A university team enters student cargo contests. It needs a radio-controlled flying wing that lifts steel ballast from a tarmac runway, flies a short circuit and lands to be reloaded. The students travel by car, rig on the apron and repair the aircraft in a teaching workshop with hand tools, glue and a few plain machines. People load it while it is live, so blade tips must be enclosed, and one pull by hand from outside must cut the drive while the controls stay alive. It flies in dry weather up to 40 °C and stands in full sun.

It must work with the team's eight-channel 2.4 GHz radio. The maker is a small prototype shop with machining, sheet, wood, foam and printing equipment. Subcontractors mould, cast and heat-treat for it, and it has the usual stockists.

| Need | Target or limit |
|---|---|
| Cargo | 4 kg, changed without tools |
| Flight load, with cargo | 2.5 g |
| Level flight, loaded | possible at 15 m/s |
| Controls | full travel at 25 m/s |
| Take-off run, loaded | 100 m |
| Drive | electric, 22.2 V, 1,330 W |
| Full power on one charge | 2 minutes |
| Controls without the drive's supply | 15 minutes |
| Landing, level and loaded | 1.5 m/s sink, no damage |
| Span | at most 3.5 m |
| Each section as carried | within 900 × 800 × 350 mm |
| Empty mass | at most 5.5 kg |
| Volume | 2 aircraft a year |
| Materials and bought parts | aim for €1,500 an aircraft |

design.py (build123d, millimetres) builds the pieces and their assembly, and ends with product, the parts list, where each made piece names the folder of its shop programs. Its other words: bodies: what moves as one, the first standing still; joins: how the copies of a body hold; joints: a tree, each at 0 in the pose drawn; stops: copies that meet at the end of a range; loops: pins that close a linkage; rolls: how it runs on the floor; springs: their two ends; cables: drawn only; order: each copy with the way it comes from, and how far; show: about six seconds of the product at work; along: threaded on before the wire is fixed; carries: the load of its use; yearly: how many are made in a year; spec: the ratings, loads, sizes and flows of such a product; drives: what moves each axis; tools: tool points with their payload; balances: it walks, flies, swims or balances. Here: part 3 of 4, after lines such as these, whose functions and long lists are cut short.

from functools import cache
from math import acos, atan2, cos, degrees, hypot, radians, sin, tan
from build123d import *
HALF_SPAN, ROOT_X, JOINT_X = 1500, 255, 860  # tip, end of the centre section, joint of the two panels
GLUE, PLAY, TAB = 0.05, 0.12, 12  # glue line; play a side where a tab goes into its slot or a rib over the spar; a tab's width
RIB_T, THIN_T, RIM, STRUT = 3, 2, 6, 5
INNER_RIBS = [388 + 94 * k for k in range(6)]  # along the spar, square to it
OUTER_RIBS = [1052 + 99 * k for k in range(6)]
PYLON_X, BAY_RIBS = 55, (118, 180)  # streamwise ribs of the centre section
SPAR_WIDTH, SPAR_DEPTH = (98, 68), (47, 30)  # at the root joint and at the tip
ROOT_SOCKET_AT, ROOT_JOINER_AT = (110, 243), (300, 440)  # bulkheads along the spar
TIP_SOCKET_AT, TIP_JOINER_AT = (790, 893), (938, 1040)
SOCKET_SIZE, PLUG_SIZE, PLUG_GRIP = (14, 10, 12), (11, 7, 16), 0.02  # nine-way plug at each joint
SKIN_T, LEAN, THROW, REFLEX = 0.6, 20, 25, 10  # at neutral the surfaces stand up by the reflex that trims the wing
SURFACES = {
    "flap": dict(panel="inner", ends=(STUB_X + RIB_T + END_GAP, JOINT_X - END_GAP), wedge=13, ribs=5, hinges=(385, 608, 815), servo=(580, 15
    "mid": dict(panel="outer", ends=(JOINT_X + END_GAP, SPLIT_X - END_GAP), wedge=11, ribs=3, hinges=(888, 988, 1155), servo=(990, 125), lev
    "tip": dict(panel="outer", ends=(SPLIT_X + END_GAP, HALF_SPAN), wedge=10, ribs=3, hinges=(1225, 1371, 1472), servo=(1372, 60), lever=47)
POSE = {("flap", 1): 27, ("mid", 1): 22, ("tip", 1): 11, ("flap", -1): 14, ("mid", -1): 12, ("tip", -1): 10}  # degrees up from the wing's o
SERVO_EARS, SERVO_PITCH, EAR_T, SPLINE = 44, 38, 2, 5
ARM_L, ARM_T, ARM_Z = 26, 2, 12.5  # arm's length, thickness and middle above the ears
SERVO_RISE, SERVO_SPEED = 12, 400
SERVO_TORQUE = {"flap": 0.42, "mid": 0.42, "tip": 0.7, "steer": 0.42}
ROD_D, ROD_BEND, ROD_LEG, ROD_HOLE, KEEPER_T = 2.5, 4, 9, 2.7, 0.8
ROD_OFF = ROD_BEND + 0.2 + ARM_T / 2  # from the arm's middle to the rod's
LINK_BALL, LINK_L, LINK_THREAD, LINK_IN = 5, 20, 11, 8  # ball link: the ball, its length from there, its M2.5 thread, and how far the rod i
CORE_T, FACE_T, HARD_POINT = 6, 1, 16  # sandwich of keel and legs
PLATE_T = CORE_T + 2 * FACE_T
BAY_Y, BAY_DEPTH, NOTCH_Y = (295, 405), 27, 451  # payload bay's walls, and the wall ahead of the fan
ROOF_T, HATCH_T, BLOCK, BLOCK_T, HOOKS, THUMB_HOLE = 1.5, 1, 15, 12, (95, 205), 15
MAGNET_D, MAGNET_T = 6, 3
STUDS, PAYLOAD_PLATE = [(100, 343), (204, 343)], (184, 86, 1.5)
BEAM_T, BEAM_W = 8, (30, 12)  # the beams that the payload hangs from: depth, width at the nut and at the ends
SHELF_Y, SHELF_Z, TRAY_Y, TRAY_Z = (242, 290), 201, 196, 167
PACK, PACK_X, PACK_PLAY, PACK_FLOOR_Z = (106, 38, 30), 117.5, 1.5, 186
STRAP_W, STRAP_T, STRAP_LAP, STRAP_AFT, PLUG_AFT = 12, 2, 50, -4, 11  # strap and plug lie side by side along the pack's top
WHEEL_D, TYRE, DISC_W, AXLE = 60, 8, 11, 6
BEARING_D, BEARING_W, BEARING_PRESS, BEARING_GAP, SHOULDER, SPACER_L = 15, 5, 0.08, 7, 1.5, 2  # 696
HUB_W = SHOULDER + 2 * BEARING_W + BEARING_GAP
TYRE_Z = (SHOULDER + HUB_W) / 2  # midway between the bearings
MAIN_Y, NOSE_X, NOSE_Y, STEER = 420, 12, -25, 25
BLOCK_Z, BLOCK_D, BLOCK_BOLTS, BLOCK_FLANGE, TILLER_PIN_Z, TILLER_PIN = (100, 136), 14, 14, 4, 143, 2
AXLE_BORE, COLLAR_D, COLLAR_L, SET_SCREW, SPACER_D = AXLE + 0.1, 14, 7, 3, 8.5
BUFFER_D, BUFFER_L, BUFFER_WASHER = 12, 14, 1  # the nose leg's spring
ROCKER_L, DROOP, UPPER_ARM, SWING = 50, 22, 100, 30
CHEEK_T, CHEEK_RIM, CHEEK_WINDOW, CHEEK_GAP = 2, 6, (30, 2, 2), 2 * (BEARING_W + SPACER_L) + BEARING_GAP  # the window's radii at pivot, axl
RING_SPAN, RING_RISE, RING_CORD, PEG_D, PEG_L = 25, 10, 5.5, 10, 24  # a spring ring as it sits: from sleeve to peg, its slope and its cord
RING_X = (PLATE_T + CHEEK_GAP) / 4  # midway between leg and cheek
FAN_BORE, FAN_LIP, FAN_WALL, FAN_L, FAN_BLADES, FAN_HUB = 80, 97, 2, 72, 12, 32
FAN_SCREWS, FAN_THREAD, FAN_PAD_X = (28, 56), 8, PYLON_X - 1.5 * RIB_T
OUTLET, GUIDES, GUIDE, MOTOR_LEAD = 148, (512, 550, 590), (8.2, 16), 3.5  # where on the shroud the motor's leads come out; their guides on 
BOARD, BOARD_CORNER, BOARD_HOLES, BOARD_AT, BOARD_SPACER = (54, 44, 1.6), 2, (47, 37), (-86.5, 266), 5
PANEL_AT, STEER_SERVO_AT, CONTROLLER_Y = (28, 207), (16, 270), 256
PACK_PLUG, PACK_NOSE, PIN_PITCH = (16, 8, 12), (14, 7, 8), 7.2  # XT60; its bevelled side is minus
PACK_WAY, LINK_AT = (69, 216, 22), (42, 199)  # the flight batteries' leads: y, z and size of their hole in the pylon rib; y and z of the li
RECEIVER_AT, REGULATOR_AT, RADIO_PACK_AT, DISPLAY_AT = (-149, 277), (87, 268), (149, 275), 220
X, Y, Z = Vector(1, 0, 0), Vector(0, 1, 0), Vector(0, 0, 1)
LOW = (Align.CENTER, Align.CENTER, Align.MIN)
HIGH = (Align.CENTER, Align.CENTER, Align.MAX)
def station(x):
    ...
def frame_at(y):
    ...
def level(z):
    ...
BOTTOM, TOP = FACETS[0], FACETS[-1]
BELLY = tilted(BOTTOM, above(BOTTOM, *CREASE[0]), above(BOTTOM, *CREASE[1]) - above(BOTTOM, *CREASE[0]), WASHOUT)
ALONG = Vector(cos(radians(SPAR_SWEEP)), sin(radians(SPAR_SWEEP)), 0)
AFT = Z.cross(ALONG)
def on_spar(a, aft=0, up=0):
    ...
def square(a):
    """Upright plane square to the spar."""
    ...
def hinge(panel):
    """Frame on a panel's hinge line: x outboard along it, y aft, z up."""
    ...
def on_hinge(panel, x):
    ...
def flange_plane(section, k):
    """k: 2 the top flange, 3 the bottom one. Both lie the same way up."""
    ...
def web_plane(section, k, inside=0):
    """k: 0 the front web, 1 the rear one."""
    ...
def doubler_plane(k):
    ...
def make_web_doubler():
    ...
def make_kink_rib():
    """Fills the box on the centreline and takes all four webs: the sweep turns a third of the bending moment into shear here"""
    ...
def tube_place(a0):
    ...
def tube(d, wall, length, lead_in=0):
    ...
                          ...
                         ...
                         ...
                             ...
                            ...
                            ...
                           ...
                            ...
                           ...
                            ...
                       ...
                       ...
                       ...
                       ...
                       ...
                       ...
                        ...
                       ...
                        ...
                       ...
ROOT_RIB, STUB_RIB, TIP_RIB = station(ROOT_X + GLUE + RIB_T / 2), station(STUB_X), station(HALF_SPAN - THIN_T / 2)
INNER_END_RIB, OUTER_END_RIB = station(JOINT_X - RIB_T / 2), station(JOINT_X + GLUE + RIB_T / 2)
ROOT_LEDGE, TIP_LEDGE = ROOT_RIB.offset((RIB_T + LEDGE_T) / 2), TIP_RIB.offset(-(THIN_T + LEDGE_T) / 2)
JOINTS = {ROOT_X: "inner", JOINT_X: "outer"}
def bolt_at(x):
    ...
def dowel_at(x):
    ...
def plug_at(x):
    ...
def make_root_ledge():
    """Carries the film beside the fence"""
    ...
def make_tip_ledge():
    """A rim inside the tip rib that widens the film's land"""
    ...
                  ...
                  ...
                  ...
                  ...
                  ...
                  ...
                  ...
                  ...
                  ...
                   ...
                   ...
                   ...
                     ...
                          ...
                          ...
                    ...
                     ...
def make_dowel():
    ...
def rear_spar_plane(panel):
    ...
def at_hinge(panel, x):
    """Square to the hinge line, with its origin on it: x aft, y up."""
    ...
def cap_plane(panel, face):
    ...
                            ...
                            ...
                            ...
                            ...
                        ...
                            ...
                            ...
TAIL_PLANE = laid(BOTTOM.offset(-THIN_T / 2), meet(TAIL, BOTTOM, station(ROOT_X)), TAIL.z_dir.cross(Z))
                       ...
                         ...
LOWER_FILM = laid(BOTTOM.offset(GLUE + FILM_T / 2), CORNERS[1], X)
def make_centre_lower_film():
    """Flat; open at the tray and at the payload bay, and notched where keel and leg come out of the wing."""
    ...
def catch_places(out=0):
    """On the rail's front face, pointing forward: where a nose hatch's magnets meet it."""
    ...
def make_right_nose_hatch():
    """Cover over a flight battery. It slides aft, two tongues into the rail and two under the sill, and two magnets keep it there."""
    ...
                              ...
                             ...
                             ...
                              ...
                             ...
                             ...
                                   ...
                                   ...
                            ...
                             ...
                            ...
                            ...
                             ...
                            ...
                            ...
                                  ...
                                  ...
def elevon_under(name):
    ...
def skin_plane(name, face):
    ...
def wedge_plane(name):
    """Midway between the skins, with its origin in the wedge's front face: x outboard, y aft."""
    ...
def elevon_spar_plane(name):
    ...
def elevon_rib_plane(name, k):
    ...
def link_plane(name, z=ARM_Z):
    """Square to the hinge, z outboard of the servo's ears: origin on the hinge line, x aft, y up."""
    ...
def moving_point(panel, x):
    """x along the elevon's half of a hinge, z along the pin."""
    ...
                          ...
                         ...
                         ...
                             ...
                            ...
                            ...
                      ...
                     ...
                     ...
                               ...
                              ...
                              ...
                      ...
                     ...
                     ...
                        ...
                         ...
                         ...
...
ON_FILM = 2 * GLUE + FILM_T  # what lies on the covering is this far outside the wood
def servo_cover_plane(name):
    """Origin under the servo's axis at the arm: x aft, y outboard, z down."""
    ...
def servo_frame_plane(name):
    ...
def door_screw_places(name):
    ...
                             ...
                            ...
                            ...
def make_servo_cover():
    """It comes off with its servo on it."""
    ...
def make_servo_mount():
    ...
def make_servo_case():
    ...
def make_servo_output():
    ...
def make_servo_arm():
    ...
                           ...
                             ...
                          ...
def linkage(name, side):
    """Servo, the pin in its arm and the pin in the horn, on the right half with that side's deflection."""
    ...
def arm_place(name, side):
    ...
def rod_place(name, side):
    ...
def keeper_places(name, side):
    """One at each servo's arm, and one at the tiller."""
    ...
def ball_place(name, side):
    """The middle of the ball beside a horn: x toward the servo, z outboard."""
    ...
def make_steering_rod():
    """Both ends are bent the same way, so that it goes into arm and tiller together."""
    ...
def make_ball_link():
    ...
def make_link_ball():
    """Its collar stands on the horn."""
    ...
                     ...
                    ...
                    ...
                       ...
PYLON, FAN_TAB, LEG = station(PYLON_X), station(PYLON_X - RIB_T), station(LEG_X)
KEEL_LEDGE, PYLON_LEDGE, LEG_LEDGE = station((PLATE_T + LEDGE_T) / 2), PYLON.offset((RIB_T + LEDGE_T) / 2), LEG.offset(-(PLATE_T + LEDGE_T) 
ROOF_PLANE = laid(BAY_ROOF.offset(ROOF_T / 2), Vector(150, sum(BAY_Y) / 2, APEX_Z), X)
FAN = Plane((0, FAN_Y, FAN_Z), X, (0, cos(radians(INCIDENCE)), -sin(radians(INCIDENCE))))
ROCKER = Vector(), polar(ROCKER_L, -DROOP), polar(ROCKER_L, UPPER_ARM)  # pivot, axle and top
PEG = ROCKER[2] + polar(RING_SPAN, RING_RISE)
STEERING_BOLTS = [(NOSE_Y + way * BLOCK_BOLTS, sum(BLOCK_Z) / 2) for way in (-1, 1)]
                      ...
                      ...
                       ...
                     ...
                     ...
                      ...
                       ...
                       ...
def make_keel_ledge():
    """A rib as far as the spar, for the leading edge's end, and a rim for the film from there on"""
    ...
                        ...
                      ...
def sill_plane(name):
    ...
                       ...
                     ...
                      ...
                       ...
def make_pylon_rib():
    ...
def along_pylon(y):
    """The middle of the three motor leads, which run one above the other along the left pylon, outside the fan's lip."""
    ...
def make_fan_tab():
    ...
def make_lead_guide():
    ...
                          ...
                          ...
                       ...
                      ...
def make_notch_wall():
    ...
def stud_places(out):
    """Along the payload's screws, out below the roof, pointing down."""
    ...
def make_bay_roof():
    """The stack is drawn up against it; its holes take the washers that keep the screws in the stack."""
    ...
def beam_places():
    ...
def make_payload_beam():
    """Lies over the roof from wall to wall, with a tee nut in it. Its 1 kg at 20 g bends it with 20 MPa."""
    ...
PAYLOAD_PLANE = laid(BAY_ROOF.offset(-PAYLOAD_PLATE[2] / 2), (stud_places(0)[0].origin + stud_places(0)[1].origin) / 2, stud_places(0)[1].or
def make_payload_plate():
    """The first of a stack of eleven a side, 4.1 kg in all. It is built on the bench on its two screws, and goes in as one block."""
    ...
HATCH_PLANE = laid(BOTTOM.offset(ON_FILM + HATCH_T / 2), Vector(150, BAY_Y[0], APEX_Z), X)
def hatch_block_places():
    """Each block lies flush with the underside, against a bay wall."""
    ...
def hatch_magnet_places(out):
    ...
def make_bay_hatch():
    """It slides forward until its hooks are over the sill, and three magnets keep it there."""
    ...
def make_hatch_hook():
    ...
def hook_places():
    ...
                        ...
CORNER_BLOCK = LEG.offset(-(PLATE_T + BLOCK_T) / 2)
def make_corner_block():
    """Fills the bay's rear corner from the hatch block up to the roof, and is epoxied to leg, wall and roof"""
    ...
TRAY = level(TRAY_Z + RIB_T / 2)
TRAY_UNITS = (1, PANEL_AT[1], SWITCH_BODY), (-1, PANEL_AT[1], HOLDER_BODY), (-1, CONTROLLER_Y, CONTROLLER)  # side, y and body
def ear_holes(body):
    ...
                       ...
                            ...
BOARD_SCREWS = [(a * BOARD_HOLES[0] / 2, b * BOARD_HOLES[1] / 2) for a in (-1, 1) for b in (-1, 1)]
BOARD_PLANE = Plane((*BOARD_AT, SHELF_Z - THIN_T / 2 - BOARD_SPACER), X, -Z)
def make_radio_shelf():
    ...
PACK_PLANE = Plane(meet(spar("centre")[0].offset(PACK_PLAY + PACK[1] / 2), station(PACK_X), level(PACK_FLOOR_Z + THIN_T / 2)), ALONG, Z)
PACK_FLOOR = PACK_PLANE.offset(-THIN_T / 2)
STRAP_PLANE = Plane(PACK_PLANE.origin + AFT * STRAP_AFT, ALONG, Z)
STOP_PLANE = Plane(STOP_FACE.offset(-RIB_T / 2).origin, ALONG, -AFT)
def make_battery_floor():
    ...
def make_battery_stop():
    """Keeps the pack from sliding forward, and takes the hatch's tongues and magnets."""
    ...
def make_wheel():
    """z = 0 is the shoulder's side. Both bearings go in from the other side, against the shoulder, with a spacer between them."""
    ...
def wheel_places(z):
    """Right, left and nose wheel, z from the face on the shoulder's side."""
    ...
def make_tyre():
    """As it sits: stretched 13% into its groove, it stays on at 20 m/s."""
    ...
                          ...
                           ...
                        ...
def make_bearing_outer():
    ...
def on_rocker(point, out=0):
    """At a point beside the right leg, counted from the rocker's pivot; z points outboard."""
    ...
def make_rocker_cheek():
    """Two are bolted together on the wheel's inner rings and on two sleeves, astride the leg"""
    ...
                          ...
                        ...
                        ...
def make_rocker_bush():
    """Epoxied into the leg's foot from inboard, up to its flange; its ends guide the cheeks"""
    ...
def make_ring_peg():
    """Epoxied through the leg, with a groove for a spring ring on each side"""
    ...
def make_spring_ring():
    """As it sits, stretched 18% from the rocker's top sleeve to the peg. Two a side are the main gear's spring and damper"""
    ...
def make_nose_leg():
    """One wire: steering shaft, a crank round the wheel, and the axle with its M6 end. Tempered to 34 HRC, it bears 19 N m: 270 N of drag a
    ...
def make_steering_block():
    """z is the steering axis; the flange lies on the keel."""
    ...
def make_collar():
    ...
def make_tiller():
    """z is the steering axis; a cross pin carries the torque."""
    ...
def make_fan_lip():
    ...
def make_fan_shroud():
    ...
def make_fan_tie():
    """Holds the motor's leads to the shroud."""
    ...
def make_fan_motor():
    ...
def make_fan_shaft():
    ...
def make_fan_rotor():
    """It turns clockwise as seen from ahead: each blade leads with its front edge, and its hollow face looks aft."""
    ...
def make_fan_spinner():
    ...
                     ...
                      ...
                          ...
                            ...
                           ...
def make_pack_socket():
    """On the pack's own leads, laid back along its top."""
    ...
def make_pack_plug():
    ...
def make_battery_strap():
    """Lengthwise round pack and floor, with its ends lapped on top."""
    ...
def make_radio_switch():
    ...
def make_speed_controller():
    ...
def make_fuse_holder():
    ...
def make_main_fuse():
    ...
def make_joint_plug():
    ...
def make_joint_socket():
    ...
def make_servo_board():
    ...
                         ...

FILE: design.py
# ==== Standard fasteners
def screw(d, length, head, high, round_head=True):
    with BuildPart() as piece:
        Cylinder(head / 2, high, align=LOW)
        chamfer(piece.edges().sort_by(Axis.Z)[-1], high * (0.6 if round_head else 0.08))
        with BuildSketch(Plane.XY.offset(high)):
            RegularPolygon(d * 0.32, 6, major_radius=False)
        extrude(amount=-high * 0.6, mode=Mode.SUBTRACT)
        Cylinder(d / 2, length, align=HIGH)
    return piece.part


def pan_screw(d, length, head, high, point):
    with BuildPart() as piece:
        with BuildSketch(Plane.XZ):
            Polygon((0, high), (head / 3, high), (head / 2, high / 2), (head / 2, 0), (d / 2, 0), (d / 2, point - length), (max(0.2, d / 2 - point), -length), (0, -length), align=None)
        revolve(axis=Axis.Z)
        with Locations((0, 0, high)):
            Box(d, 0.5, high, mode=Mode.SUBTRACT)
            Box(0.5, d, high, mode=Mode.SUBTRACT)
    return piece.part


def lock_nut(d, flats, hexagon, high):
    with BuildPart() as nut:
        with BuildSketch():
            RegularPolygon(flats / 2, 6, major_radius=False)
        extrude(amount=hexagon)
        Cylinder(flats * 0.46, high, align=LOW)
        Cylinder(d / 2, high, align=LOW, mode=Mode.SUBTRACT)
    return nut.part


def make_thumb_screw():
    """DIN 653 M4 x 25."""
    with BuildPart() as piece:
        Cylinder(8, 3.5, align=LOW)
        chamfer(piece.edges().filter_by(GeomType.CIRCLE), 0.4)
        with PolarLocations(8, 46):
            Box(0.6, 0.6, 7, rotation=(0, 0, 45), mode=Mode.SUBTRACT)  # knurl
        Cylinder(2, 25, align=HIGH)
        chamfer(piece.edges().sort_by(Axis.Z)[0], 0.4)
    return piece.part


def make_tee_nut():
    """M4 x 8; its flange lies on z = 0, and its four prongs are bent down from it."""
    r, t, prong, width = 7.5, 1.1, 4.5, 3
    with BuildPart() as nut:
        Cylinder(r, t, align=LOW)
        with BuildSketch():
            with PolarLocations(0, 4, 45):
                Polygon((r - width, 0), (r + 1.5, 0), (r, prong), align=None)
        extrude(amount=t, mode=Mode.SUBTRACT)
        with BuildSketch(*[Plane.XZ.rotated((0, 0, angle)) for angle in range(45, 360, 90)]):
            Polygon((r - width, t), (r - width, 0), (r - 0.8, -prong), (r - 0.3, 0), (r - 0.3, t), align=None)
        extrude(amount=t / 2, both=True)
        with Locations((0, 0, t)):
            Cylinder(2.65, 8, align=HIGH)
        Cylinder(2, 20, mode=Mode.SUBTRACT)
    return nut.part


def magnet(t):
    with BuildPart() as piece:
        Cylinder(MAGNET_D / 2, t, align=LOW)
        chamfer(piece.edges().filter_by(GeomType.CIRCLE), 0.15)
    return piece.part


def make_tiller_pin():
    with BuildPart() as pin:
        Cylinder(1, 12)
        chamfer(pin.edges().filter_by(GeomType.CIRCLE), 0.45, 0.2)
        Cylinder(0.6, 12, mode=Mode.SUBTRACT)
        with Locations((0, -1)):
            Box(0.24, 2, 12, mode=Mode.SUBTRACT)
    return pin.part


def make_set_screw():
    with BuildPart() as piece:
        Cylinder(1.5, 4, align=HIGH)
    return piece.part


def make_long_bolt(): return screw(4, 20, 7.6, 2.2)
def make_short_bolt(): return screw(4, 16, 7.6, 2.2)
def make_fan_screw(): return screw(3, 10, 5.7, 1.65)
def make_axle_bolt(): return screw(3, 30, 5.7, 1.65)
def make_tapping_screw(): return pan_screw(2.2, 6.5, 4.2, 1.8, 1.8)
def make_link_screw(): return screw(2, 12, 3.8, 2, False)
def make_servo_screw(): return screw(2, 8, 3.8, 2, False)
def make_board_screw(): return pan_screw(2, 12, 4, 1.6, 0.25)
def make_m2_nut(): return lock_nut(2, 4, 1.6, 2.2)
def make_m3_nut(): return lock_nut(3, 5.5, 2.4, 4)
def make_m4_nut(): return lock_nut(4, 7, 3.2, 5)
def make_m6_nut(): return lock_nut(6, 10, 5.2, 7)
def make_m3_washer(): return tube(7, 1.9, 0.5)
def make_m4_washer(): return tube(9, 2.35, 0.8)
def make_wave_washer(): return tube(9, 2.35, 0.5)
def make_screw_keeper(): return tube(8, 2 + PLUG_GRIP, KEEPER_T)  # its three lips grip the thread
def make_buffer_washer(): return tube(BUFFER_D, (BUFFER_D - AXLE_BORE) / 2, BUFFER_WASHER)
def make_magnet(): return magnet(MAGNET_T)
def make_thin_magnet(): return magnet(HATCH_T)


# ==== Placing
SIDES = (1, -1)
ELEVONS = [(name, side) for side in SIDES for name in SURFACES]
SERVOS = ELEVONS + [("steer", 1)]
STRONG_SERVOS, PLAIN_SERVOS = [[(name, side) for name, side in SERVOS if (name == "tip") == strong] for strong in (True, False)]


def flip(v, side=-1):
    return Vector(v.X * side, v.Y, v.Z)


def left(place, flat=True):
    """The place on the left half: a flat piece is turned over, a round one keeps its axis."""
    p = Plane(place) if isinstance(place, Location) else place
    return Plane(flip(p.origin), flip(p.x_dir), flip(p.z_dir) * (-1 if flat else 1)).location


def sided(place, side, flat=True):
    return left(place, flat) if side < 0 else place if isinstance(place, Location) else place.location


def pairs(*places, flat=True):
    """The right half's places, then the left half's."""
    return [sided(p, side, flat) for side in SIDES for p in places]


def deflected(name, side, place):
    h = hinge(SURFACES[name]["panel"]).location
    return sided(h * Rot(POSE[name, side], 0, 0) * h.inverse() * place.location, side)


def on_elevon(name, *places):
    return [deflected(name, side, p) for side in SIDES for p in places]


def facing(point, way, out=0):
    return Plane(Vector(point) + way * out, z_dir=way)


def copies(piece, places):
    return [(p if isinstance(p, Location) else p.location) * piece for p in places]


KEEL_BOLTS = [Vector(0, *at) for at in STEERING_BOLTS]
ROCKER_FACE = CHEEK_GAP / 2 + CHEEK_T
STEERING = Plane((NOSE_X, NOSE_Y, 0))
BUFFER_Z = BLOCK_Z[0] - BUFFER_WASHER - BUFFER_L - 0.1
COLLAR_Z = BUFFER_Z - COLLAR_L / 2
SWITCH, HOLDER, CONTROLLER_PLANE = TRAY_PLACES = [Plane((side * PANEL_AT[0], y, TRAY_Z), X, -Z) for side, y, _ in TRAY_UNITS]
DISPLAY_PLANE = Plane(on_spar(DISPLAY_AT, -SPAR_WIDTH[0] / 2, 13), ALONG, -AFT)
FAN_PADS = [facing(FAN.offset(z).origin, X, FAN_PAD_X + RIB_T) for z in FAN_SCREWS]


def under_shelf(at):
    return Plane((*at, SHELF_Z - THIN_T / 2), X, -Z)


def pack_plug_place(side):
    """Where a pack's socket and its plug meet: z inboard, x toward the minus pin. That is the front pin on the right and the rear pin on the left."""
    return Plane(flip(PACK_PLANE.from_local_coords((0, PLUG_AFT, PACK[2] + PACK_PLUG[1] / 2)), side), flip(AFT, side) * -side, flip(-ALONG, side))


def ear_places():
    """Where the servos' ears lie on their plywood."""
    return [sided(linkage(name, side)[0].location * Pos(u, 0), side, False) for name, side in SERVOS for u in SERVO_HOLES]


def tapping_screw_places():
    """The servos' covers, then the ears of the switch, the fuse holder and the speed controller."""
    covers = [sided(p, side, False) for name, side in ELEVONS for p in door_screw_places(name)]
    return covers + [place.location * Pos(*at, EAR_T) for place, (_, _, body) in zip(TRAY_PLACES, TRAY_UNITS) for at in ear_holes(body)]


def ball_places(z=0):
    return [sided(ball_place(name, side).offset(z), side, False) for name, side in ELEVONS]


def m2_nut_places():
    board = [BOARD_PLANE.location * Pos(*at, -BOARD_SPACER - THIN_T) for at in BOARD_SCREWS]
    return [p * Rot(180, 0, 30) for p in [p * Pos(0, 0, -RIB_T) for p in ear_places()] + board + ball_places(-ROD_OFF - ARM_T / 2)]


def m4_washer_places():
    joints = [facing(bolt_at(x), way, out) for x, inboard in ((ROOT_X, PLATE_T), (JOINT_X, RIB_T)) for way, out in ((X, RIB_T + GLUE), (-X, inboard))]
    return pairs(*joints, flat=False) + [facing(p, way, PLATE_T / 2 + out).location for way, out in ((-X, 0), (X, BLOCK_FLANGE)) for p in KEEL_BOLTS]


def on_elevons(frame):
    return [deflected(name, side, p) for name, side in ELEVONS for p in hinge_places(name, frame)]


def servo_places(servos, place):
    return [sided(place(name, side), side, False) for name, side in servos]


def case_place(name, side):
    return linkage(name, side)[0]


HINGES = [p for name in SURFACES for p in hinge_places(name)]

if __name__ == "__main__":
    assembly = Compound(children=[
        *copies(make_centre_flange(), [flange_plane("centre", k) for k in (2, 3)]),  # Centre flange
        *copies(make_inner_flange(), pairs(*[flange_plane("inner", k) for k in (2, 3)])),  # Inner flange
        *copies(make_outer_flange(), pairs(*[flange_plane("outer", k) for k in (2, 3)])),  # Outer flange
        *copies(make_centre_front_web(), pairs(web_plane("centre", 0))),  # Centre front web
        *copies(make_centre_rear_web(), pairs(web_plane("centre", 1))),  # Centre rear web
        *copies(make_inner_front_web(), pairs(web_plane("inner", 0))),  # Inner front web
        *copies(make_inner_rear_web(), pairs(web_plane("inner", 1))),  # Inner rear web
        *copies(make_outer_front_web(), pairs(web_plane("outer", 0))),  # Outer front web
        *copies(make_outer_rear_web(), pairs(web_plane("outer", 1))),  # Outer rear web
        *copies(make_web_doubler(), pairs(*map(doubler_plane, (0, 1)))),  # Web doubler
        station(0).location * make_kink_rib(),  # Kink rib-1
        *copies(make_centre_bulkhead(), pairs(*map(square, ROOT_SOCKET_AT))),  # Centre bulkhead
        *copies(make_bulkhead_1(), pairs(square(ROOT_JOINER_AT[0]))),  # Bulkhead 1
        *copies(make_bulkhead_2(), pairs(square(ROOT_JOINER_AT[1]))),  # Bulkhead 2
        *copies(make_bulkhead_3(), pairs(square(TIP_SOCKET_AT[0]))),  # Bulkhead 3
        *copies(make_bulkhead_4(), pairs(square(TIP_SOCKET_AT[1]))),  # Bulkhead 4
        *copies(make_bulkhead_5(), pairs(square(TIP_JOINER_AT[0]))),  # Bulkhead 5
        *copies(make_bulkhead_6(), pairs(square(TIP_JOINER_AT[1]))),  # Bulkhead 6
        *copies(make_root_socket(), pairs(tube_place(ROOT_SOCKET_AT[0]), flat=False)),  # Root socket
        *copies(make_root_joiner(), pairs(tube_place(ROOT_SOCKET_AT[0]), flat=False)),  # Root joiner
        *copies(make_tip_socket(), pairs(tube_place(TIP_SOCKET_AT[0]), flat=False)),  # Tip socket
        *copies(make_tip_joiner(), pairs(tube_place(TIP_SOCKET_AT[0]), flat=False)),  # Tip joiner
        *copies(make_rib_1(), pairs(square(INNER_RIBS[0]))),  # Rib 1
        *copies(make_rib_2(), pairs(square(INNER_RIBS[1]))),  # Rib 2
        *copies(make_rib_3(), pairs(square(INNER_RIBS[2]))),  # Rib 3
        *copies(make_rib_4(), pairs(square(INNER_RIBS[3]))),  # Rib 4
        *copies(make_rib_5(), pairs(square(INNER_RIBS[4]))),  # Rib 5
        *copies(make_rib_6(), pairs(square(INNER_RIBS[5]))),  # Rib 6
        *copies(make_rib_7(), pairs(square(OUTER_RIBS[0]))),  # Rib 7
        *copies(make_rib_8(), pairs(square(OUTER_RIBS[1]))),  # Rib 8
        *copies(make_rib_9(), pairs(square(OUTER_RIBS[2]))),  # Rib 9
        *copies(make_rib_10(), pairs(square(OUTER_RIBS[3]))),  # Rib 10
        *copies(make_rib_11(), pairs(square(OUTER_RIBS[4]))),  # Rib 11
        *copies(make_rib_12(), pairs(square(OUTER_RIBS[5]))),  # Rib 12
        *copies(make_root_rib(), pairs(ROOT_RIB)),  # Root rib
        *copies(make_inner_end_rib(), pairs(INNER_END_RIB)),  # Inner end rib
        *copies(make_outer_end_rib(), pairs(OUTER_END_RIB)),  # Outer end rib
        *copies(make_tip_rib(), pairs(TIP_RIB)),  # Tip rib
        *copies(make_stub_rib(), pairs(STUB_RIB)),  # Stub rib
        *copies(make_root_ledge(), pairs(ROOT_LEDGE)),  # Root ledge
        *copies(make_tip_ledge(), pairs(TIP_LEDGE)),  # Tip ledge
        *copies(make_dowel(), pairs(*[facing(dowel_at(x) + X * (RIB_T + GLUE + CORE_T), -X) for x in JOINTS], flat=False)),  # Dowel
        *copies(make_inner_rear_spar(), pairs(rear_spar_plane("inner"))),  # Inner rear spar
        *copies(make_outer_rear_spar(), pairs(rear_spar_plane("outer"))),  # Outer rear spar
        *copies(make_inner_upper_cap(), pairs(cap_plane("inner", TOP))),  # Inner upper cap
        *copies(make_inner_lower_cap(), pairs(cap_plane("inner", BOTTOM))),  # Inner lower cap
        *copies(make_washout_cap(), pairs(cap_plane("inner", BELLY))),  # Washout cap
        *copies(make_outer_upper_cap(), pairs(cap_plane("outer", TOP))),  # Outer upper cap
        *copies(make_outer_lower_cap(), pairs(cap_plane("outer", BELLY))),  # Outer lower cap
        *copies(make_stub_strip(), pairs(TAIL_PLANE)),  # Stub strip
        *copies(make_centre_strip(), pairs(TAIL_PLANE)),  # Centre strip
        Pos() * make_right_centre_edge(),  # Right centre edge-1
        Pos() * make_right_inner_edge(),  # Right inner edge-1
        Pos() * make_right_outer_edge(),  # Right outer edge-1
        Pos() * make_left_centre_edge(),  # Left centre edge-1
        Pos() * make_left_inner_edge(),  # Left inner edge-1
        Pos() * make_left_outer_edge(),  # Left outer edge-1
        Pos() * make_right_centre_film(),  # Right centre film-1
        Pos() * make_right_inner_film(),  # Right inner film-1
        Pos() * make_right_outer_film(),  # Right outer film-1
        Pos() * make_left_centre_film(),  # Left centre film-1
        Pos() * make_left_inner_film(),  # Left inner film-1
        Pos() * make_left_outer_film(),  # Left outer film-1
        *copies(make_centre_lower_film(), pairs(LOWER_FILM)),  # Centre lower film
        Pos() * make_right_inner_lower_film(),  # Right inner lower film-1
        Pos() * make_right_outer_lower_film(),  # Right outer lower film-1
        Pos() * make_left_inner_lower_film(),  # Left inner lower film-1
        Pos() * make_left_outer_lower_film(),  # Left outer lower film-1
        Pos() * make_right_nose_hatch(),  # Right nose hatch-1
        Pos() * make_left_nose_hatch(),  # Left nose hatch-1
        *copies(make_flap_top_skin(), on_elevon("flap", skin_plane("flap", TOP))),  # Flap top skin
        *copies(make_mid_top_skin(), on_elevon("mid", skin_plane("mid", TOP))),  # Mid top skin
        *copies(make_tip_top_skin(), on_elevon("tip", skin_plane("tip", TOP))),  # Tip top skin
        *copies(make_flap_bottom_skin(), on_elevon("flap", skin_plane("flap", elevon_under("flap")))),  # Flap bottom skin
        *copies(make_mid_bottom_skin(), on_elevon("mid", skin_plane("mid", elevon_under("mid")))),  # Mid bottom skin
        *copies(make_tip_bottom_skin(), on_elevon("tip", skin_plane("tip", elevon_under("tip")))),  # Tip bottom skin
        *copies(make_flap_spar(), on_elevon("flap", elevon_spar_plane("flap"))),  # Flap spar
        *copies(make_mid_spar(), on_elevon("mid", elevon_spar_plane("mid"))),  # Mid spar
        *copies(make_tip_spar(), on_elevon("tip", elevon_spar_plane("tip"))),  # Tip spar
        *copies(make_flap_trailing_edge(), on_elevon("flap", wedge_plane("flap"))),  # Flap trailing edge
        *copies(make_mid_trailing_edge(), on_elevon("mid", wedge_plane("mid"))),  # Mid trailing edge
        *copies(make_tip_trailing_edge(), on_elevon("tip", wedge_plane("tip"))),  # Tip trailing edge
        *copies(make_flap_horn(), on_elevon("flap", link_plane("flap"))),  # Flap horn
        *copies(make_mid_horn(), on_elevon("mid", link_plane("mid"))),  # Mid horn
        *copies(make_tip_horn(), on_elevon("tip", link_plane("tip"))),  # Tip horn
        *copies(make_flap_riblet(), on_elevon("flap", *flap_riblet_places())),  # Flap riblet
        *copies(make_mid_riblet_1(), on_elevon("mid", elevon_rib_plane("mid", 0))),  # Mid riblet 1
        *copies(make_mid_riblet_2(), on_elevon("mid", elevon_rib_plane("mid", 1))),  # Mid riblet 2
        *copies(make_mid_riblet_3(), on_elevon("mid", elevon_rib_plane("mid", 2))),  # Mid riblet 3
        *copies(make_tip_riblet_1(), on_elevon("tip", elevon_rib_plane("tip", 0))),  # Tip riblet 1
        *copies(make_tip_riblet_2(), on_elevon("tip", elevon_rib_plane("tip", 1))),  # Tip riblet 2
        *copies(make_tip_riblet_3(), on_elevon("tip", elevon_rib_plane("tip", 2))),  # Tip riblet 3
        *copies(make_wing_hinge_block(), pairs(*HINGES)),  # Wing hinge block
        *copies(make_elevon_hinge_block(), on_elevons(at_hinge)),  # Elevon hinge block
        *copies(make_fixed_hinge_point(), pairs(*[Plane(p.origin, -p.x_dir, p.z_dir) for p in HINGES])),  # Fixed hinge point
        *copies(make_moving_hinge_point(), on_elevons(moving_point)),  # Moving hinge point
        *copies(make_flap_servo_frame(), pairs(servo_frame_plane("flap"))),  # Flap servo frame
        *copies(make_mid_servo_frame(), pairs(servo_frame_plane("mid"))),  # Mid servo frame
        *copies(make_tip_servo_frame(), pairs(servo_frame_plane("tip"))),  # Tip servo frame
        *copies(make_servo_cover(), pairs(*map(servo_cover_plane, SURFACES))),  # Servo cover
        *copies(make_servo_mount(), pairs(*[servo_place(name).offset(-RIB_T / 2) for name in SURFACES])),  # Servo mount
        *copies(make_servo_case(), servo_places(PLAIN_SERVOS, case_place)),  # Servo case
        *copies(make_servo_output(), servo_places(PLAIN_SERVOS, arm_place)),  # Servo output
        *copies(make_servo_arm(), servo_places(PLAIN_SERVOS, arm_place)),  # Servo arm
        *copies(make_tip_servo_case(), servo_places(STRONG_SERVOS, case_place)),  # Tip servo case
        *copies(make_tip_servo_output(), servo_places(STRONG_SERVOS, arm_place)),  # Tip servo output
        *copies(make_tip_servo_arm(), servo_places(STRONG_SERVOS, arm_place)),  # Tip servo arm
        *copies(make_flap_rod(), [sided(rod_place("flap", side), side) for side in SIDES]),  # Flap rod
        *copies(make_mid_rod(), [sided(rod_place("mid", side), side) for side in SIDES]),  # Mid rod
        *copies(make_tip_rod(), [sided(rod_place("tip", side), side) for side in SIDES]),  # Tip rod
        rod_place("steer", 1).location * make_steering_rod(),  # Steering rod-1
        *copies(make_rod_keeper(), [sided(p, side, False) for name, side in SERVOS for p in keeper_places(name, side)]),  # Rod keeper
        *copies(make_ball_link(), ball_places()),  # Ball link
        *copies(make_link_ball(), ball_places()),  # Link ball
        *copies(make_link_screw(), ball_places(LINK_BALL / 2 - 0.5)),  # Link screw
        station(0).location * make_keel_core(),  # Keel core-1
        *copies(make_keel_face(), pairs(station((CORE_T + FACE_T) / 2))),  # Keel face
        station(0).location * make_nose_plate(),  # Nose plate-1
        *copies(make_leg_core(), pairs(LEG)),  # Leg core
        *copies(make_leg_face(), pairs(*[LEG.offset(way * (CORE_T + FACE_T) / 2) for way in (-1, 1)])),  # Leg face
        *copies(make_leg_spine(), pairs(LEG)),  # Leg spine
        *copies(make_dowel_seat(), pairs(LEG)),  # Dowel seat
        *copies(make_hard_point(), pairs(*[facing(dowel_at(x), X, RIB_T + GLUE + CORE_T / 2) for x in JOINTS]) + [facing((0, *LINK_AT), X)]),  # Hard point
        *copies(make_keel_ledge(), pairs(KEEL_LEDGE)),  # Keel ledge
        *copies(make_pylon_ledge(), pairs(PYLON_LEDGE)),  # Pylon ledge
        *copies(make_leg_ledge(), pairs(LEG_LEDGE)),  # Leg ledge
        *copies(make_hatch_sill(), pairs(sill_plane("hatch"))),  # Hatch sill
        *copies(make_bay_sill(), pairs(sill_plane("bay"))),  # Bay sill
        *copies(make_tray_sill(), pairs(sill_plane("tray"))),  # Tray sill
        *copies(make_notch_sill(), pairs(sill_plane("notch"))),  # Notch sill
        *copies(make_pylon_rib(), pairs(PYLON)),  # Pylon rib
        *copies(make_fan_tab(), pairs(FAN_TAB)),  # Fan tab
        *copies(make_lead_guide(), [Plane(along_pylon(y), X, -Y) for y in GUIDES]),  # Lead guide
        *copies(make_inner_bay_rib(), pairs(station(BAY_RIBS[0]))),  # Inner bay rib
        *copies(make_outer_bay_rib(), pairs(station(BAY_RIBS[1]))),  # Outer bay rib
        frame_at(BAY_Y[0]).location * make_front_wall(),  # Front wall-1
        frame_at(BAY_Y[1]).location * make_rear_wall(),  # Rear wall-1
        frame_at(NOTCH_Y).location * make_notch_wall(),  # Notch wall-1
        *copies(make_bay_roof(), pairs(ROOF_PLANE)),  # Bay roof

        *copies(make_payload_plate(), pairs(PAYLOAD_PLANE)),  # Payload plate
        *copies(make_payload_beam(), pairs(*beam_places())),  # Payload beam
        *copies(make_tee_nut(), pairs(*[p.offset(BEAM_T / 2) for p in beam_places()], flat=False)),  # Tee nut
        *copies(make_thumb_screw(), pairs(*stud_places(PAYLOAD_PLATE[2] + 0.5), flat=False)),  # Thumb screw
        *copies(make_wave_washer(), pairs(*stud_places(PAYLOAD_PLATE[2]), flat=False)),  # Wave washer
        *copies(make_screw_keeper(), pairs(*stud_places(-KEEPER_T - 0.1), flat=False)),  # Screw keeper
        *copies(make_bay_hatch(), pairs(HATCH_PLANE)),  # Bay hatch
        *copies(make_hatch_hook(), pairs(*hook_places())),  # Hatch hook
        *copies(make_hatch_block(), pairs(*hatch_block_places())),  # Hatch block
        *copies(make_corner_block(), pairs(CORNER_BLOCK)),  # Corner block
        *copies(make_magnet(), pairs(*hatch_magnet_places(0.1 - MAGNET_T), *catch_places(0.05 - MAGNET_T), *catch_places(0.1), flat=False)),  # Magnet
        *copies(make_thin_magnet(), pairs(*hatch_magnet_places(ON_FILM), flat=False)),  # Thin magnet
        TRAY.location * make_servo_tray(),  # Servo tray-1
        left(TRAY) * make_controller_tray(),  # Controller tray-1
        *copies(make_radio_shelf(), pairs(level(SHELF_Z))),  # Radio shelf
        *copies(make_battery_floor(), pairs(PACK_FLOOR)),  # Battery floor
        *copies(make_battery_stop(), pairs(STOP_PLANE)),  # Battery stop
        *copies(make_wheel(), wheel_places(0)),  # Wheel
        *copies(make_tyre(), wheel_places(TYRE_Z)),  # Tyre
        *copies(make_bearing_outer(), wheel_places(SHOULDER) + wheel_places(HUB_W - BEARING_W)),  # Bearing outer
        *copies(make_bearing_inner(), wheel_places(SHOULDER) + wheel_places(HUB_W - BEARING_W)),  # Bearing inner
        *copies(make_bearing_spacer(), wheel_places(SHOULDER + BEARING_W)),  # Bearing spacer
        *copies(make_axle_spacer(), wheel_places(SHOULDER - SPACER_L) + wheel_places(HUB_W)[:2]),  # Axle spacer
        *copies(make_axle_sleeve(), pairs(on_rocker(ROCKER[1]))),  # Axle sleeve
        *copies(make_axle_bolt(), pairs(*[on_rocker(p, ROCKER_FACE) for p in ROCKER], flat=False)),  # Axle bolt
        *copies(make_rocker_bush(), pairs(on_rocker(ROCKER[0]), flat=False)),  # Rocker bush
        *copies(make_rocker_cheek(), pairs(*[on_rocker(ROCKER[0], way * (CHEEK_GAP + CHEEK_T) / 2) for way in (-1, 1)])),  # Rocker cheek
        *copies(make_rocker_sleeve(), pairs(*map(on_rocker, ROCKER[::2]))),  # Rocker sleeve
        *copies(make_m3_nut(), pairs(*[facing(on_rocker(p).origin, -X, ROCKER_FACE) for p in ROCKER], flat=False)),  # M3 nut
        *copies(make_ring_peg(), pairs(on_rocker(PEG))),  # Ring peg
        *copies(make_spring_ring(), pairs(*[on_rocker((ROCKER[2] + PEG) / 2, way * RING_X).location * Rot(0, 0, RING_RISE) for way in (-1, 1)])),  # Spring ring
        wheel_places(HUB_W)[2] * make_m6_nut(),  # M6 nut-1
        STEERING.location * make_nose_leg(),  # Nose leg-1
        STEERING.offset(sum(BLOCK_Z) / 2).location * make_steering_block(),  # Steering block-1
        STEERING.offset(COLLAR_Z).location * make_collar(),  # Collar-1
        STEERING.offset(BUFFER_Z).location * make_nose_buffer(),  # Nose buffer-1
        STEERING.offset(BUFFER_Z + BUFFER_L).location * make_buffer_washer(),  # Buffer washer-1
        facing(STEERING.offset(COLLAR_Z).origin, X, AXLE / 2 + 4).location * make_set_screw(),  # Set screw-1
        STEERING.location * make_tiller(),  # Tiller-1
        facing(STEERING.offset(TILLER_PIN_Z).origin, Y).location * make_tiller_pin(),  # Tiller pin-1
        FAN.location * make_fan_shroud(),  # Fan shroud-1
        FAN.location * make_fan_lip(),  # Fan lip-1
        FAN.location * make_fan_motor(),  # Fan motor-1
        FAN.location * make_fan_shaft(),  # Fan shaft-1
        FAN.location * make_fan_rotor(),  # Fan rotor-1
        FAN.location * make_fan_spinner(),  # Fan spinner-1
        FAN.location * make_fan_tie(),  # Fan tie-1
        *copies(make_m3_washer(), pairs(*FAN_PADS, flat=False)),  # M3 washer
        *copies(make_fan_screw(), pairs(*[p.offset(0.5) for p in FAN_PADS], flat=False)),  # Fan screw
        *copies(make_flight_battery(), pairs(PACK_PLANE, flat=False)),  # Flight battery
        *copies(make_battery_strap(), pairs(STRAP_PLANE, flat=False)),  # Battery strap
        *copies(make_pack_socket(), map(pack_plug_place, SIDES)),  # Pack socket
        *copies(make_pack_plug(), map(pack_plug_place, SIDES)),  # Pack plug
        CONTROLLER_PLANE.location * make_speed_controller(),  # Speed controller-1
        HOLDER.location * make_fuse_holder(),  # Fuse holder-1
        HOLDER.offset(EAR_T).location * make_main_fuse(),  # Main fuse-1
        SWITCH.location * make_radio_switch(),  # Radio switch-1
        under_shelf(RECEIVER_AT).location * make_receiver(),  # Receiver-1
        under_shelf(REGULATOR_AT).location * make_regulator(),  # Regulator-1
        under_shelf(RADIO_PACK_AT).location * make_radio_battery(),  # Radio battery-1
        DISPLAY_PLANE.location * make_voltage_display(),  # Voltage display-1
        BOARD_PLANE.location * make_servo_board(),  # Servo board-1
        *copies(make_board_spacer(), [BOARD_PLANE.location * Pos(*at, -BOARD_SPACER) for at in BOARD_SCREWS]),  # Board spacer
        *copies(make_board_screw(), [BOARD_PLANE.location * Pos(*at, BOARD[2]) for at in BOARD_SCREWS]),  # Board screw
        *copies(make_joint_socket(), pairs(*[Plane(plug_at(x), Y, X) for x in JOINTS], flat=False)),  # Joint socket
        *copies(make_joint_plug(), pairs(*[Plane(plug_at(x), Y, X) for x in JOINTS], flat=False)),  # Joint plug
        *copies(make_servo_screw(), [p * Pos(0, 0, EAR_T) for p in ear_places()]),  # Servo screw
        *copies(make_m2_nut(), m2_nut_places()),  # M2 nut
        *copies(make_tapping_screw(), tapping_screw_places()),  # Tapping screw
        *copies(make_long_bolt(), pairs(facing(bolt_at(ROOT_X), X, RIB_T + GLUE + 0.8), flat=False) + [facing(p, -X, PLATE_T / 2 + 0.8) for p in KEEL_BOLTS]),  # Long bolt
        *copies(make_short_bolt(), pairs(facing(bolt_at(JOINT_X), X, RIB_T + GLUE + 0.8), flat=False)),  # Short bolt
        *copies(make_m4_washer(), m4_washer_places()),  # M4 washer
        *copies(make_m4_nut(), pairs(facing(bolt_at(ROOT_X), -X, PLATE_T + 0.8), facing(bolt_at(JOINT_X), -X, RIB_T + 0.8), flat=False) + [facing(p, X, PLATE_T / 2 + BLOCK_FLANGE + 0.8) for p in KEEL_BOLTS]),  # M4 nut
    ])


# ==== Product
def on_side(side, name, each=1):
    """Names of a piece's copies on one half; the right half's are counted first."""
    return [f"{name}-{k + 1 + each * (side < 0)}" for k in range(each)]


def these(side, *names):
    return [on_side(side, name)[0] for name in names]


def numbered(name, *numbers):
    return [f"{name}-{n}" for n in numbers]


def handed(side, name):
    return f"{'Right' if side > 0 else 'Left'} {name}"


def xyz(v, side=1):
    return [round(c, 4) for c in flip(Vector(v), side)]


def joined(some, others, how="glue"):
    return [[a, b, how] for a in some for b in others]


def in_turn(some, others, how="glue"):
    return [[a, b, how] for a, b in zip(some, others)]


def put(names, way, travel, side=1):
    return {"put": names, "from": xyz(way, side), "travel": travel}


def group(name, steps, way, travel, side=1):
    return [{"group": name, "steps": steps}, put([f"@{name}"], way, travel, side)]


def made(material, finish, *names, **more):
    return {name: {"folder": name.lower().replace(" ", "_"), "material": material, "finish": finish, **more} for name in names}


def bought(name, finish, grams, material="ABS", **more):
    return {"bought": name, "finish": finish, "material": material, "grams": grams, **more}


def both(*names):
    return [handed(side, name) for name in names for side in SIDES]


RIBS = {"inner": [f"Rib {k}" for k in range(1, 7)], "outer": [f"Rib {k}" for k in range(7, 13)]}
END_RIBS = {"inner": ("Root rib", "Inner end rib"), "outer": ("Outer end rib", "Tip rib")}
CAPS = {"inner": ("Inner upper cap", "Inner lower cap", "Washout cap"), "outer": ("Outer upper cap", "Outer lower cap")}
RIBLETS = {"flap": ["Flap riblet"], "mid": [f"Mid riblet {k}" for k in (1, 2, 3)], "tip": [f"Tip riblet {k}" for k in (1, 2, 3)]}
TUBES = {"inner": (("Root joiner", "Bulkhead 1", "Bulkhead 2"), ("Tip socket", "Bulkhead 3", "Bulkhead 4")), "outer": (("Tip joiner", "Bulkhead 5", "Bulkhead 6"),)}
FAN_UNIT = "80 mm ducted fan unit, 12 blades, brushless motor 1700 rpm/V, 22.2 V 60 A"
SERVO_UNIT = "mini servo 32 x 15 with its arm, metal gears, 6 V 1 A, 0.42 N m"
TIP_SERVO_UNIT = "mini servo 32 x 15 with its arm, coreless, steel gears, 6 V 1.6 A, 0.7 N m"
HINGE_UNIT = "nylon hinge point 3 mm, barbed, with a steel pin"
LINK_UNIT = "nylon ball link for an M2.5 rod, with a 5 mm brass ball for an M2 screw"
PACK_UNIT = "lithium polymer pack 11.1 V 3300 mAh 30C with an XT60 socket on its leads, balance socket and thermistor"
PLUG_UNIT = "nine-way keyed plug and socket, 3 A a pin"

PIECES = {
    **made("cedar", "maple", *RIBS["inner"], *RIBS["outer"], "Stub rib", "Inner bay rib", "Outer bay rib", "Outer flange", "Inner front web", "Inner rear web",
           "Outer front web", "Outer rear web", "Inner rear spar", "Outer rear spar", "Stub strip", "Centre strip", "Flap spar", "Mid spar", "Tip spar",
           *CAPS["inner"], *CAPS["outer"], "Root ledge", "Tip ledge", "Keel ledge", "Pylon ledge", "Leg ledge", "Wing hinge block", "Elevon hinge block",
           "Flap trailing edge", "Mid trailing edge", "Tip trailing edge", *both("centre edge"), *[name for names in RIBLETS.values() for name in names]),
    **made("cedar", "#d8323c paint", *[f"{name.title()} {face} skin" for name in SURFACES for face in ("top", "bottom")]),
    **made("spruce", "spruce", "Inner flange", "Payload beam"),
    **made("plywood", "maple", "Centre flange", "Centre front web", "Centre rear web", "Centre bulkhead", *[f"Bulkhead {k}" for k in range(1, 7)], "Kink rib", "Web doubler",
           "Root rib", "Inner end rib", "Outer end rib", "Flap horn", "Mid horn", "Tip horn", "Flap servo frame", "Mid servo frame", "Tip servo frame", "Servo mount",
           "Hard point", "Leg spine", "Dowel seat", "Fan tab", "Lead guide", "Notch wall", "Hatch sill", "Bay sill", "Tray sill", "Notch sill",
           "Bay hatch", "Hatch hook", "Hatch block", "Corner block", "Radio shelf", "Battery floor", "Battery stop"),
    **made("cedar", "#f2cc12 paint", "Tip rib", *both("inner edge", "outer edge")),
    **made("plywood", "#f2cc12 paint", "Servo cover"),
    **made("plywood", "black paint", "Keel face", "Leg face", "Pylon rib", "Front wall", "Rear wall", "Bay roof", "Servo tray", "Controller tray"),
    **made("foam", "#a9c4a6 plastic", "Keel core", "Leg core"),  # rigid PVC core foam of 60 kg/m3; it is routed, as PVC must never go under a laser
    **made("PET", "clear yellow plastic", *both("inner film", "outer film", "inner lower film", "outer lower film"), flexible=True),
    **made("PET", "clear", *both("centre film"), "Centre lower film", flexible=True),
    **made("PA12", "#9fd8b0 plastic", "Right nose hatch"),
    **made("PA12", "#75777d plastic", "Left nose hatch"),
    **made("PA12", "black plastic", "Steering block", "Rocker bush", "Ring peg"),
    **made("PA12", "#b5484c plastic", "Tiller"),
    **made("PC", "black plastic", "Root socket", "Tip socket"),
    **made("aluminium 7075-T6", "aluminium", "Root joiner", "Tip joiner", "Rocker sleeve", "Axle sleeve"),
    **made("aluminium 7075-T6", "black paint", "Rocker cheek"),
    **made("rubber PU", "black rubber", "Nose buffer"),
    **made("aluminium 5052-H32", "aluminium", "Nose plate"),
    **made("beech", "beech", "Dowel"),
    **made("acetal (POM)", "black plastic", "Wheel"),
    **made("brass C360", "brass", "Collar", "Axle spacer", "Bearing spacer"),
    **made("alloy steel 42CrMo4", "oiled steel", "Nose leg"),
    **made("stainless steel 304", "stainless steel", "Flap rod", "Mid rod", "Tip rod", "Steering rod"),
    **made("steel DC01", "steel", "Payload plate"),
    **made("FR4", "green", "Servo board"),
    "Fixed hinge point": bought(HINGE_UNIT, "white plastic", 0.2, "PA6"),
    "Moving hinge point": bought(HINGE_UNIT, "white plastic", 0.15, "PA6"),
    "Servo case": bought(SERVO_UNIT, "black plastic", 23.5),
    "Servo output": bought(SERVO_UNIT, "brass", 0.8, "brass C360"),
    "Servo arm": bought(SERVO_UNIT, "white plastic", 0.7, "PA6"),
    "Tip servo case": bought(TIP_SERVO_UNIT, "black plastic", 31),
    "Tip servo output": bought(TIP_SERVO_UNIT, "steel", 0.8, "steel C45"),
    "Tip servo arm": bought(TIP_SERVO_UNIT, "white plastic", 0.7, "PA6"),
    "Ball link": bought(LINK_UNIT, "black plastic", 0.4, "PA6", threads=[{"male": False, "d": ROD_D, "pitch": 0.45, "from": [LINK_L, 0, 0], "to": [LINK_L - LINK_THREAD, 0, 0]}]),
    "Link ball": bought(LINK_UNIT, "brass", 0.8, "brass C360"),
    "Rod keeper": bought("push-on spring washer for 2.5 mm rod", "blackened steel", 0.1, "spring steel", flexible=True),
    "Fan shroud": bought(FAN_UNIT, "black plastic", 70, "PA6-GF30",
                         threads=[{"male": False, "d": 3, "pitch": 0.5, "from": [way * FAN_PAD_X, 0, z], "to": [way * (FAN_PAD_X - FAN_THREAD), 0, z]} for way in SIDES for z in FAN_SCREWS]),
    "Fan lip": bought(FAN_UNIT, "#d9d5cc plastic", 18),
    "Fan motor": bought(FAN_UNIT, "black paint", 190, "aluminium 6061-T6"),
    "Fan shaft": bought(FAN_UNIT, "steel", 55, "steel C45"),
    "Fan rotor": bought(FAN_UNIT, "black plastic", 28, "PA6-GF30"),
    "Fan spinner": bought(FAN_UNIT, "aluminium", 8, "aluminium 6061-T6"),
    "Fan tie": bought("nylon cable tie 4.8 x 370", "black plastic", 2, "PA6", flexible=True),
    "Flight battery": bought(PACK_UNIT, "dark grey plastic", 256),
    "Pack socket": bought(PACK_UNIT, "yellow plastic", 4, "PA6"),
    "Pack plug": bought("XT60 plug, 60 A", "yellow plastic", 4, "PA6"),
    "Battery strap": bought("hook-and-loop strap 12 x 330", "black fabric", 3, "fabric"),
    "Speed controller": bought("brushless speed controller 22.2 V 80 A, opto-coupled, with low-voltage and over-current protection", "black plastic", 75),
    "Fuse holder": bought("panel holder for a MAXI blade fuse, 32 V 80 A", "black plastic", 14, "PA6"),
    "Main fuse": bought("MAXI blade fuse 32 V 80 A", "#d9c9a0 plastic", 6, "PA6"),
    "Radio switch": bought("slide switch 12 V 10 A", "black plastic", 8),
    "Receiver": bought("eight-channel 2.4 GHz receiver with failsafe, 6 V", "black plastic", 14),
    "Regulator": bought("switching voltage regulator 6 V 10 A, from 6.4 V in", "dark blue plastic", 18),
    "Radio battery": bought("lithium polymer pack 7.4 V 850 mAh 30C with protection and balance socket", "light grey plastic", 47),
    "Voltage display": bought("LED voltage display 7.4 V", "black plastic", 4),
    "Joint socket": bought(PLUG_UNIT, "black plastic", 2, "PA6"),
    "Joint plug": bought(PLUG_UNIT, "black plastic", 2, "PA6"),
    "Board spacer": bought("nylon spacer 2.2 x 4.2 x 5", "white plastic", 0.06, "PA6"),
    "Tiller pin": bought("slotted spring pin ISO 8752 2 x 12, heavy duty, 2.82 kN", "oiled spring steel", 0.175, "spring steel", flexible=True),
    "Tyre": bought("O-ring 39 x 8.4, NBR 70 Shore A", "black rubber", 10, "rubber NBR"),
    "Screw keeper": bought("nylon retaining washer for M4 screws, 8 x 0.8", "white plastic", 0.04, "PA6", flexible=True),
    "Spring ring": bought("O-ring 18 x 6, NBR 70 Shore A, as a tension spring of 4.3 N/mm, 14 mm free between centres", "black rubber", 2.7, "rubber NBR"),
    "Buffer washer": bought("shim ring 6 x 12 x 1, steel, DIN 988", "steel", 0.66, "mild steel"),
    "Tee nut": bought("tee nut M4 x 8, four prongs, steel", "zinc steel", 2, "mild steel", threads=[{"male": False, "d": 4, "pitch": 0.7, "from": [0, 0, -6.9], "to": [0, 0, 1.1]}]),
    "Thumb screw": bought("knurled thumb screw DIN 653 M4 x 25, steel", "zinc steel", 7.5, "mild steel", threads=[{"male": True, "d": 4, "pitch": 0.7, "from": [0, 0, 0], "to": [0, 0, -25]}]),
    **{name: {"bought": size} for name, size in {
        "Bearing outer": "BEARING 696", "Bearing inner": "BEARING 696", "Axle bolt": "ISO7380 M3x30", "Long bolt": "ISO7380 M4x20", "Short bolt": "ISO7380 M4x16",
        "Fan screw": "ISO7380 M3x10", "Tapping screw": "TAPPING 2.2x6.5", "Servo screw": "ISO4762 M2x8", "Link screw": "ISO4762 M2x12", "Board screw": "ISO7045 M2x12",
        "M2 nut": "ISO10511 M2", "M3 nut": "ISO10511 M3", "M4 nut": "ISO10511 M4", "M6 nut": "ISO7040 M6", "Wave washer": "DIN137 M4", "Magnet": "MAGNET 6x3", "Thin magnet": "MAGNET 6x1",
        "M3 washer": "ISO7089 M3", "M4 washer": "ISO7089 M4", "Set screw": "ISO4026 M3x4"}.items()}}

BODIES, JOINS, AXES, LOOPS, DRIVES = {"frame": ["Centre flange-1"]}, [], [], [], []


def turns(name, on, at, axis, **more):
    AXES.append({"name": name, "type": "hinge", "on": on, "moves": name, "at": at, "axis": axis, **more})


def of_surface(name, side, piece, each=1):
    """One elevon's share of a piece that all six have."""
    first = ELEVONS.index((name, side)) * each + 1
    return numbered(piece, *range(first, first + each))


def hinge_pieces(name, side):
    return [of_surface(name, side, piece, len(SURFACES[name]["hinges"])) for piece in ("Wing hinge block", "Fixed hinge point", "Moving hinge point", "Elevon hinge block")]


def riblets(name, side):
    return [copy for piece in RIBLETS[name] for copy in on_side(side, piece, SURFACES[name]["ribs"] // len(RIBLETS[name]))]


def elevon_pieces(name, side):
    return these(side, *[f"{name.title()} {part}" for part in ("top skin", "bottom skin", "spar", "trailing edge", "horn")])


def servo_pieces(name, side):
    kind, servos = ("Tip servo", STRONG_SERVOS) if name == "tip" else ("Servo", PLAIN_SERVOS)
    return [f"{kind} {part}-{servos.index((name, side)) + 1}" for part in ("case", "output", "arm")]


def link_pieces(name, side):
    """Rod, keeper and ball link; then what is bolted to the horn."""
    n = ELEVONS.index((name, side)) + 1
    return *these(side, f"{name.title()} rod"), f"Rod keeper-{n}", f"Ball link-{n}", f"Link ball-{n}", f"Link screw-{n}", f"M2 nut-{18 + n}"


# Each servo turns its arm, which pushes a rod, which works a horn or the tiller.
for name, side in SERVOS:
    (servo, arm_end, horn_end), (housing, output, arm) = linkage(name, side), servo_pieces(name, side)
    axis = xyz(servo.z_dir * side, side)
    if name == "steer":
        body, lever, rod, keepers = "steering", ARM_L, ["Steering rod-1"], numbered("Rod keeper", 7, 8)
        BODIES[body] = ["Nose leg-1", "Collar-1", "Set screw-1", "Nose buffer-1", "Buffer washer-1", "Tiller-1", "Tiller pin-1", "Axle spacer-3", "Bearing spacer-3", "M6 nut-1", *numbered("Bearing inner", 3, 6)]
        turns(body, "frame", [NOSE_X, NOSE_Y, BLOCK_Z[1]], [0, 0, 1], range=[-STEER, STEER])
        LOOPS.append({"between": [f"{body} rod", body], "at": xyz(horn_end, side), "axis": axis})
    else:
        s, body, neutral = SURFACES[name], handed(side, f"{name} elevon").lower(), REFLEX - POSE[name, side]
        (top, bottom, front, wedge, crank), (_, _, points, blocks), (wire, keeper, link, *on_horn) = elevon_pieces(name, side), hinge_pieces(name, side), link_pieces(name, side)
        BODIES[body], lever, rod, keepers = [top, bottom, front, wedge, crank, *riblets(name, side), *points, *blocks, *on_horn], s["lever"], [wire, link], [keeper]
        JOINS += (joined([top, bottom], [front, wedge, crank, *riblets(name, side)]) + joined([front], [crank])
                  + joined([top, front], blocks) + in_turn(points, blocks))
        turns(body, "frame", xyz(on_hinge(s["panel"], sum(s["ends"]) / 2), side), axis, range=[neutral - THROW, neutral + THROW])
        LOOPS.append({"between": [f"{body} rod", body], "type": "ball", "at": xyz(ball_place(name, side).origin, side), "axis": axis})
    BODIES[f"{body} arm"], BODIES[f"{body} rod"] = [output, arm], rod + keepers
    JOINS += joined(rod[:1], keepers, "press")
    turns(f"{body} arm", "frame", xyz(servo.origin + servo.z_dir * ARM_Z, side), axis)
    turns(f"{body} rod", f"{body} arm", xyz(arm_end, side), axis)
    torque = SERVO_TORQUE[name] * lever / ARM_L
    DRIVES.append({"joint": body, "by": [housing, output], "rated": round(torque / 2, 2), "peak": round(torque, 2), "speed": round(SERVO_SPEED * ARM_L / lever)})

# The rings hold each rocker on its lower stop under the loaded aircraft; a landing swings it up, and the wheel rises by 26 mm at most.
ROCKERS, STOPS, SPRINGS = ("right rocker", "left rocker"), [], []
for n, (name, side) in enumerate(zip(ROCKERS, SIDES), 1):
    BODIES[name] = [*on_side(side, "Rocker cheek", 2), *on_side(side, "Rocker sleeve", 2), *on_side(side, "Axle bolt", 3), *on_side(side, "M3 nut", 3),
                    *these(side, "Axle sleeve", "Bearing spacer"), *numbered("Axle spacer", n, n + 3), *numbered("Bearing inner", n, n + 3)]
    JOINS += joined(these(side, "Rocker bush", "Ring peg"), these(side, "Leg spine") + on_side(side, "Leg face", 2))
    turns(name, "frame", xyz(on_rocker(ROCKER[0]).origin, side), [1, 0, 0], range=[0, SWING])
    STOPS += [{"joint": name, "at": at, "between": [f"Rocker sleeve-{2 * n}", f"Leg spine-{n}"]} for at in (0, SWING)]
    SPRINGS += [{"copy": ring, "from": ["frame", xyz(on_rocker(PEG, way * RING_X).origin, side)], "to": [name, xyz(on_rocker(ROCKER[2], way * RING_X).origin, side)]}
                for ring, way in zip(on_side(side, "Spring ring", 2), (-1, 1))]

for n, (name, place) in enumerate(zip(("right wheel", "left wheel", "nose wheel"), wheel_places(TYRE_Z)), 1):
    BODIES[name] = [f"Wheel-{n}", f"Tyre-{n}", *numbered("Bearing outer", n, n + 3)]
    JOINS += joined([f"Wheel-{n}"], [f"Tyre-{n}", *numbered("Bearing outer", n, n + 3)], "press")  # the tyre grips by its stretch
    turns(name, (*ROCKERS, "steering")[n - 1], xyz(place.position), [1, 0, 0])

BODIES["fan"] = ["Fan shaft-1", "Fan rotor-1", "Fan spinner-1"]
turns("fan", "frame", xyz(FAN.offset(FAN_L / 2).origin), xyz(FAN.z_dir))
DRIVES.append({"joint": "fan", "by": ["Fan motor-1", "Fan shaft-1"], "rated": 0.28, "peak": 0.34, "speed": 180000})

CENTRE_FLANGES, WALLS, KEEL_FACES = numbered("Centre flange", 1, 2), ["Front wall-1", "Rear wall-1"], numbered("Keel face", 1, 2)
JOINS += (joined(["Nose leg-1"], ["Axle spacer-3"], "solder") + joined(["Tiller pin-1"], ["Nose leg-1"], "press") + joined(["Fan tie-1"], ["Fan shroud-1"], "tie")
          + joined(KEEL_FACES + CENTRE_FLANGES, ["Keel core-1", "Nose plate-1"]) + joined(["Keel core-1"], [*WALLS, "Notch wall-1"])
          + joined(CENTRE_FLANGES, [*KEEL_FACES, "Kink rib-1"]) + joined(KEEL_FACES, ["Hard point-5"]) + joined(["Centre front web-1"], ["Voltage display-1"])
          + joined(["Fan tab-2"], numbered("Lead guide", 1, 2, 3)))
# Plugs and fuse are held by their sprung contacts
JOINS += joined(["Main fuse-1"], ["Fuse holder-1"], "press") + [[f"{plug} plug-{n}", f"{plug} socket-{n}", "press"] for plug, count in (("Pack", 2), ("Joint", 4)) for n in range(1, count + 1)]
# These sit on self-adhesive hook-and-loop pads and pull off
JOINS += joined(["Radio shelf-1"], ["Regulator-1", "Radio battery-1"]) + joined(["Radio shelf-2"], ["Receiver-1"])
# Thread-locking adhesive, of a kind that suits plastics
JOINS += joined(["Collar-1"], ["Set screw-1"]) + joined(["Fan shroud-1"], numbered("Fan screw", 1, 2, 3, 4))
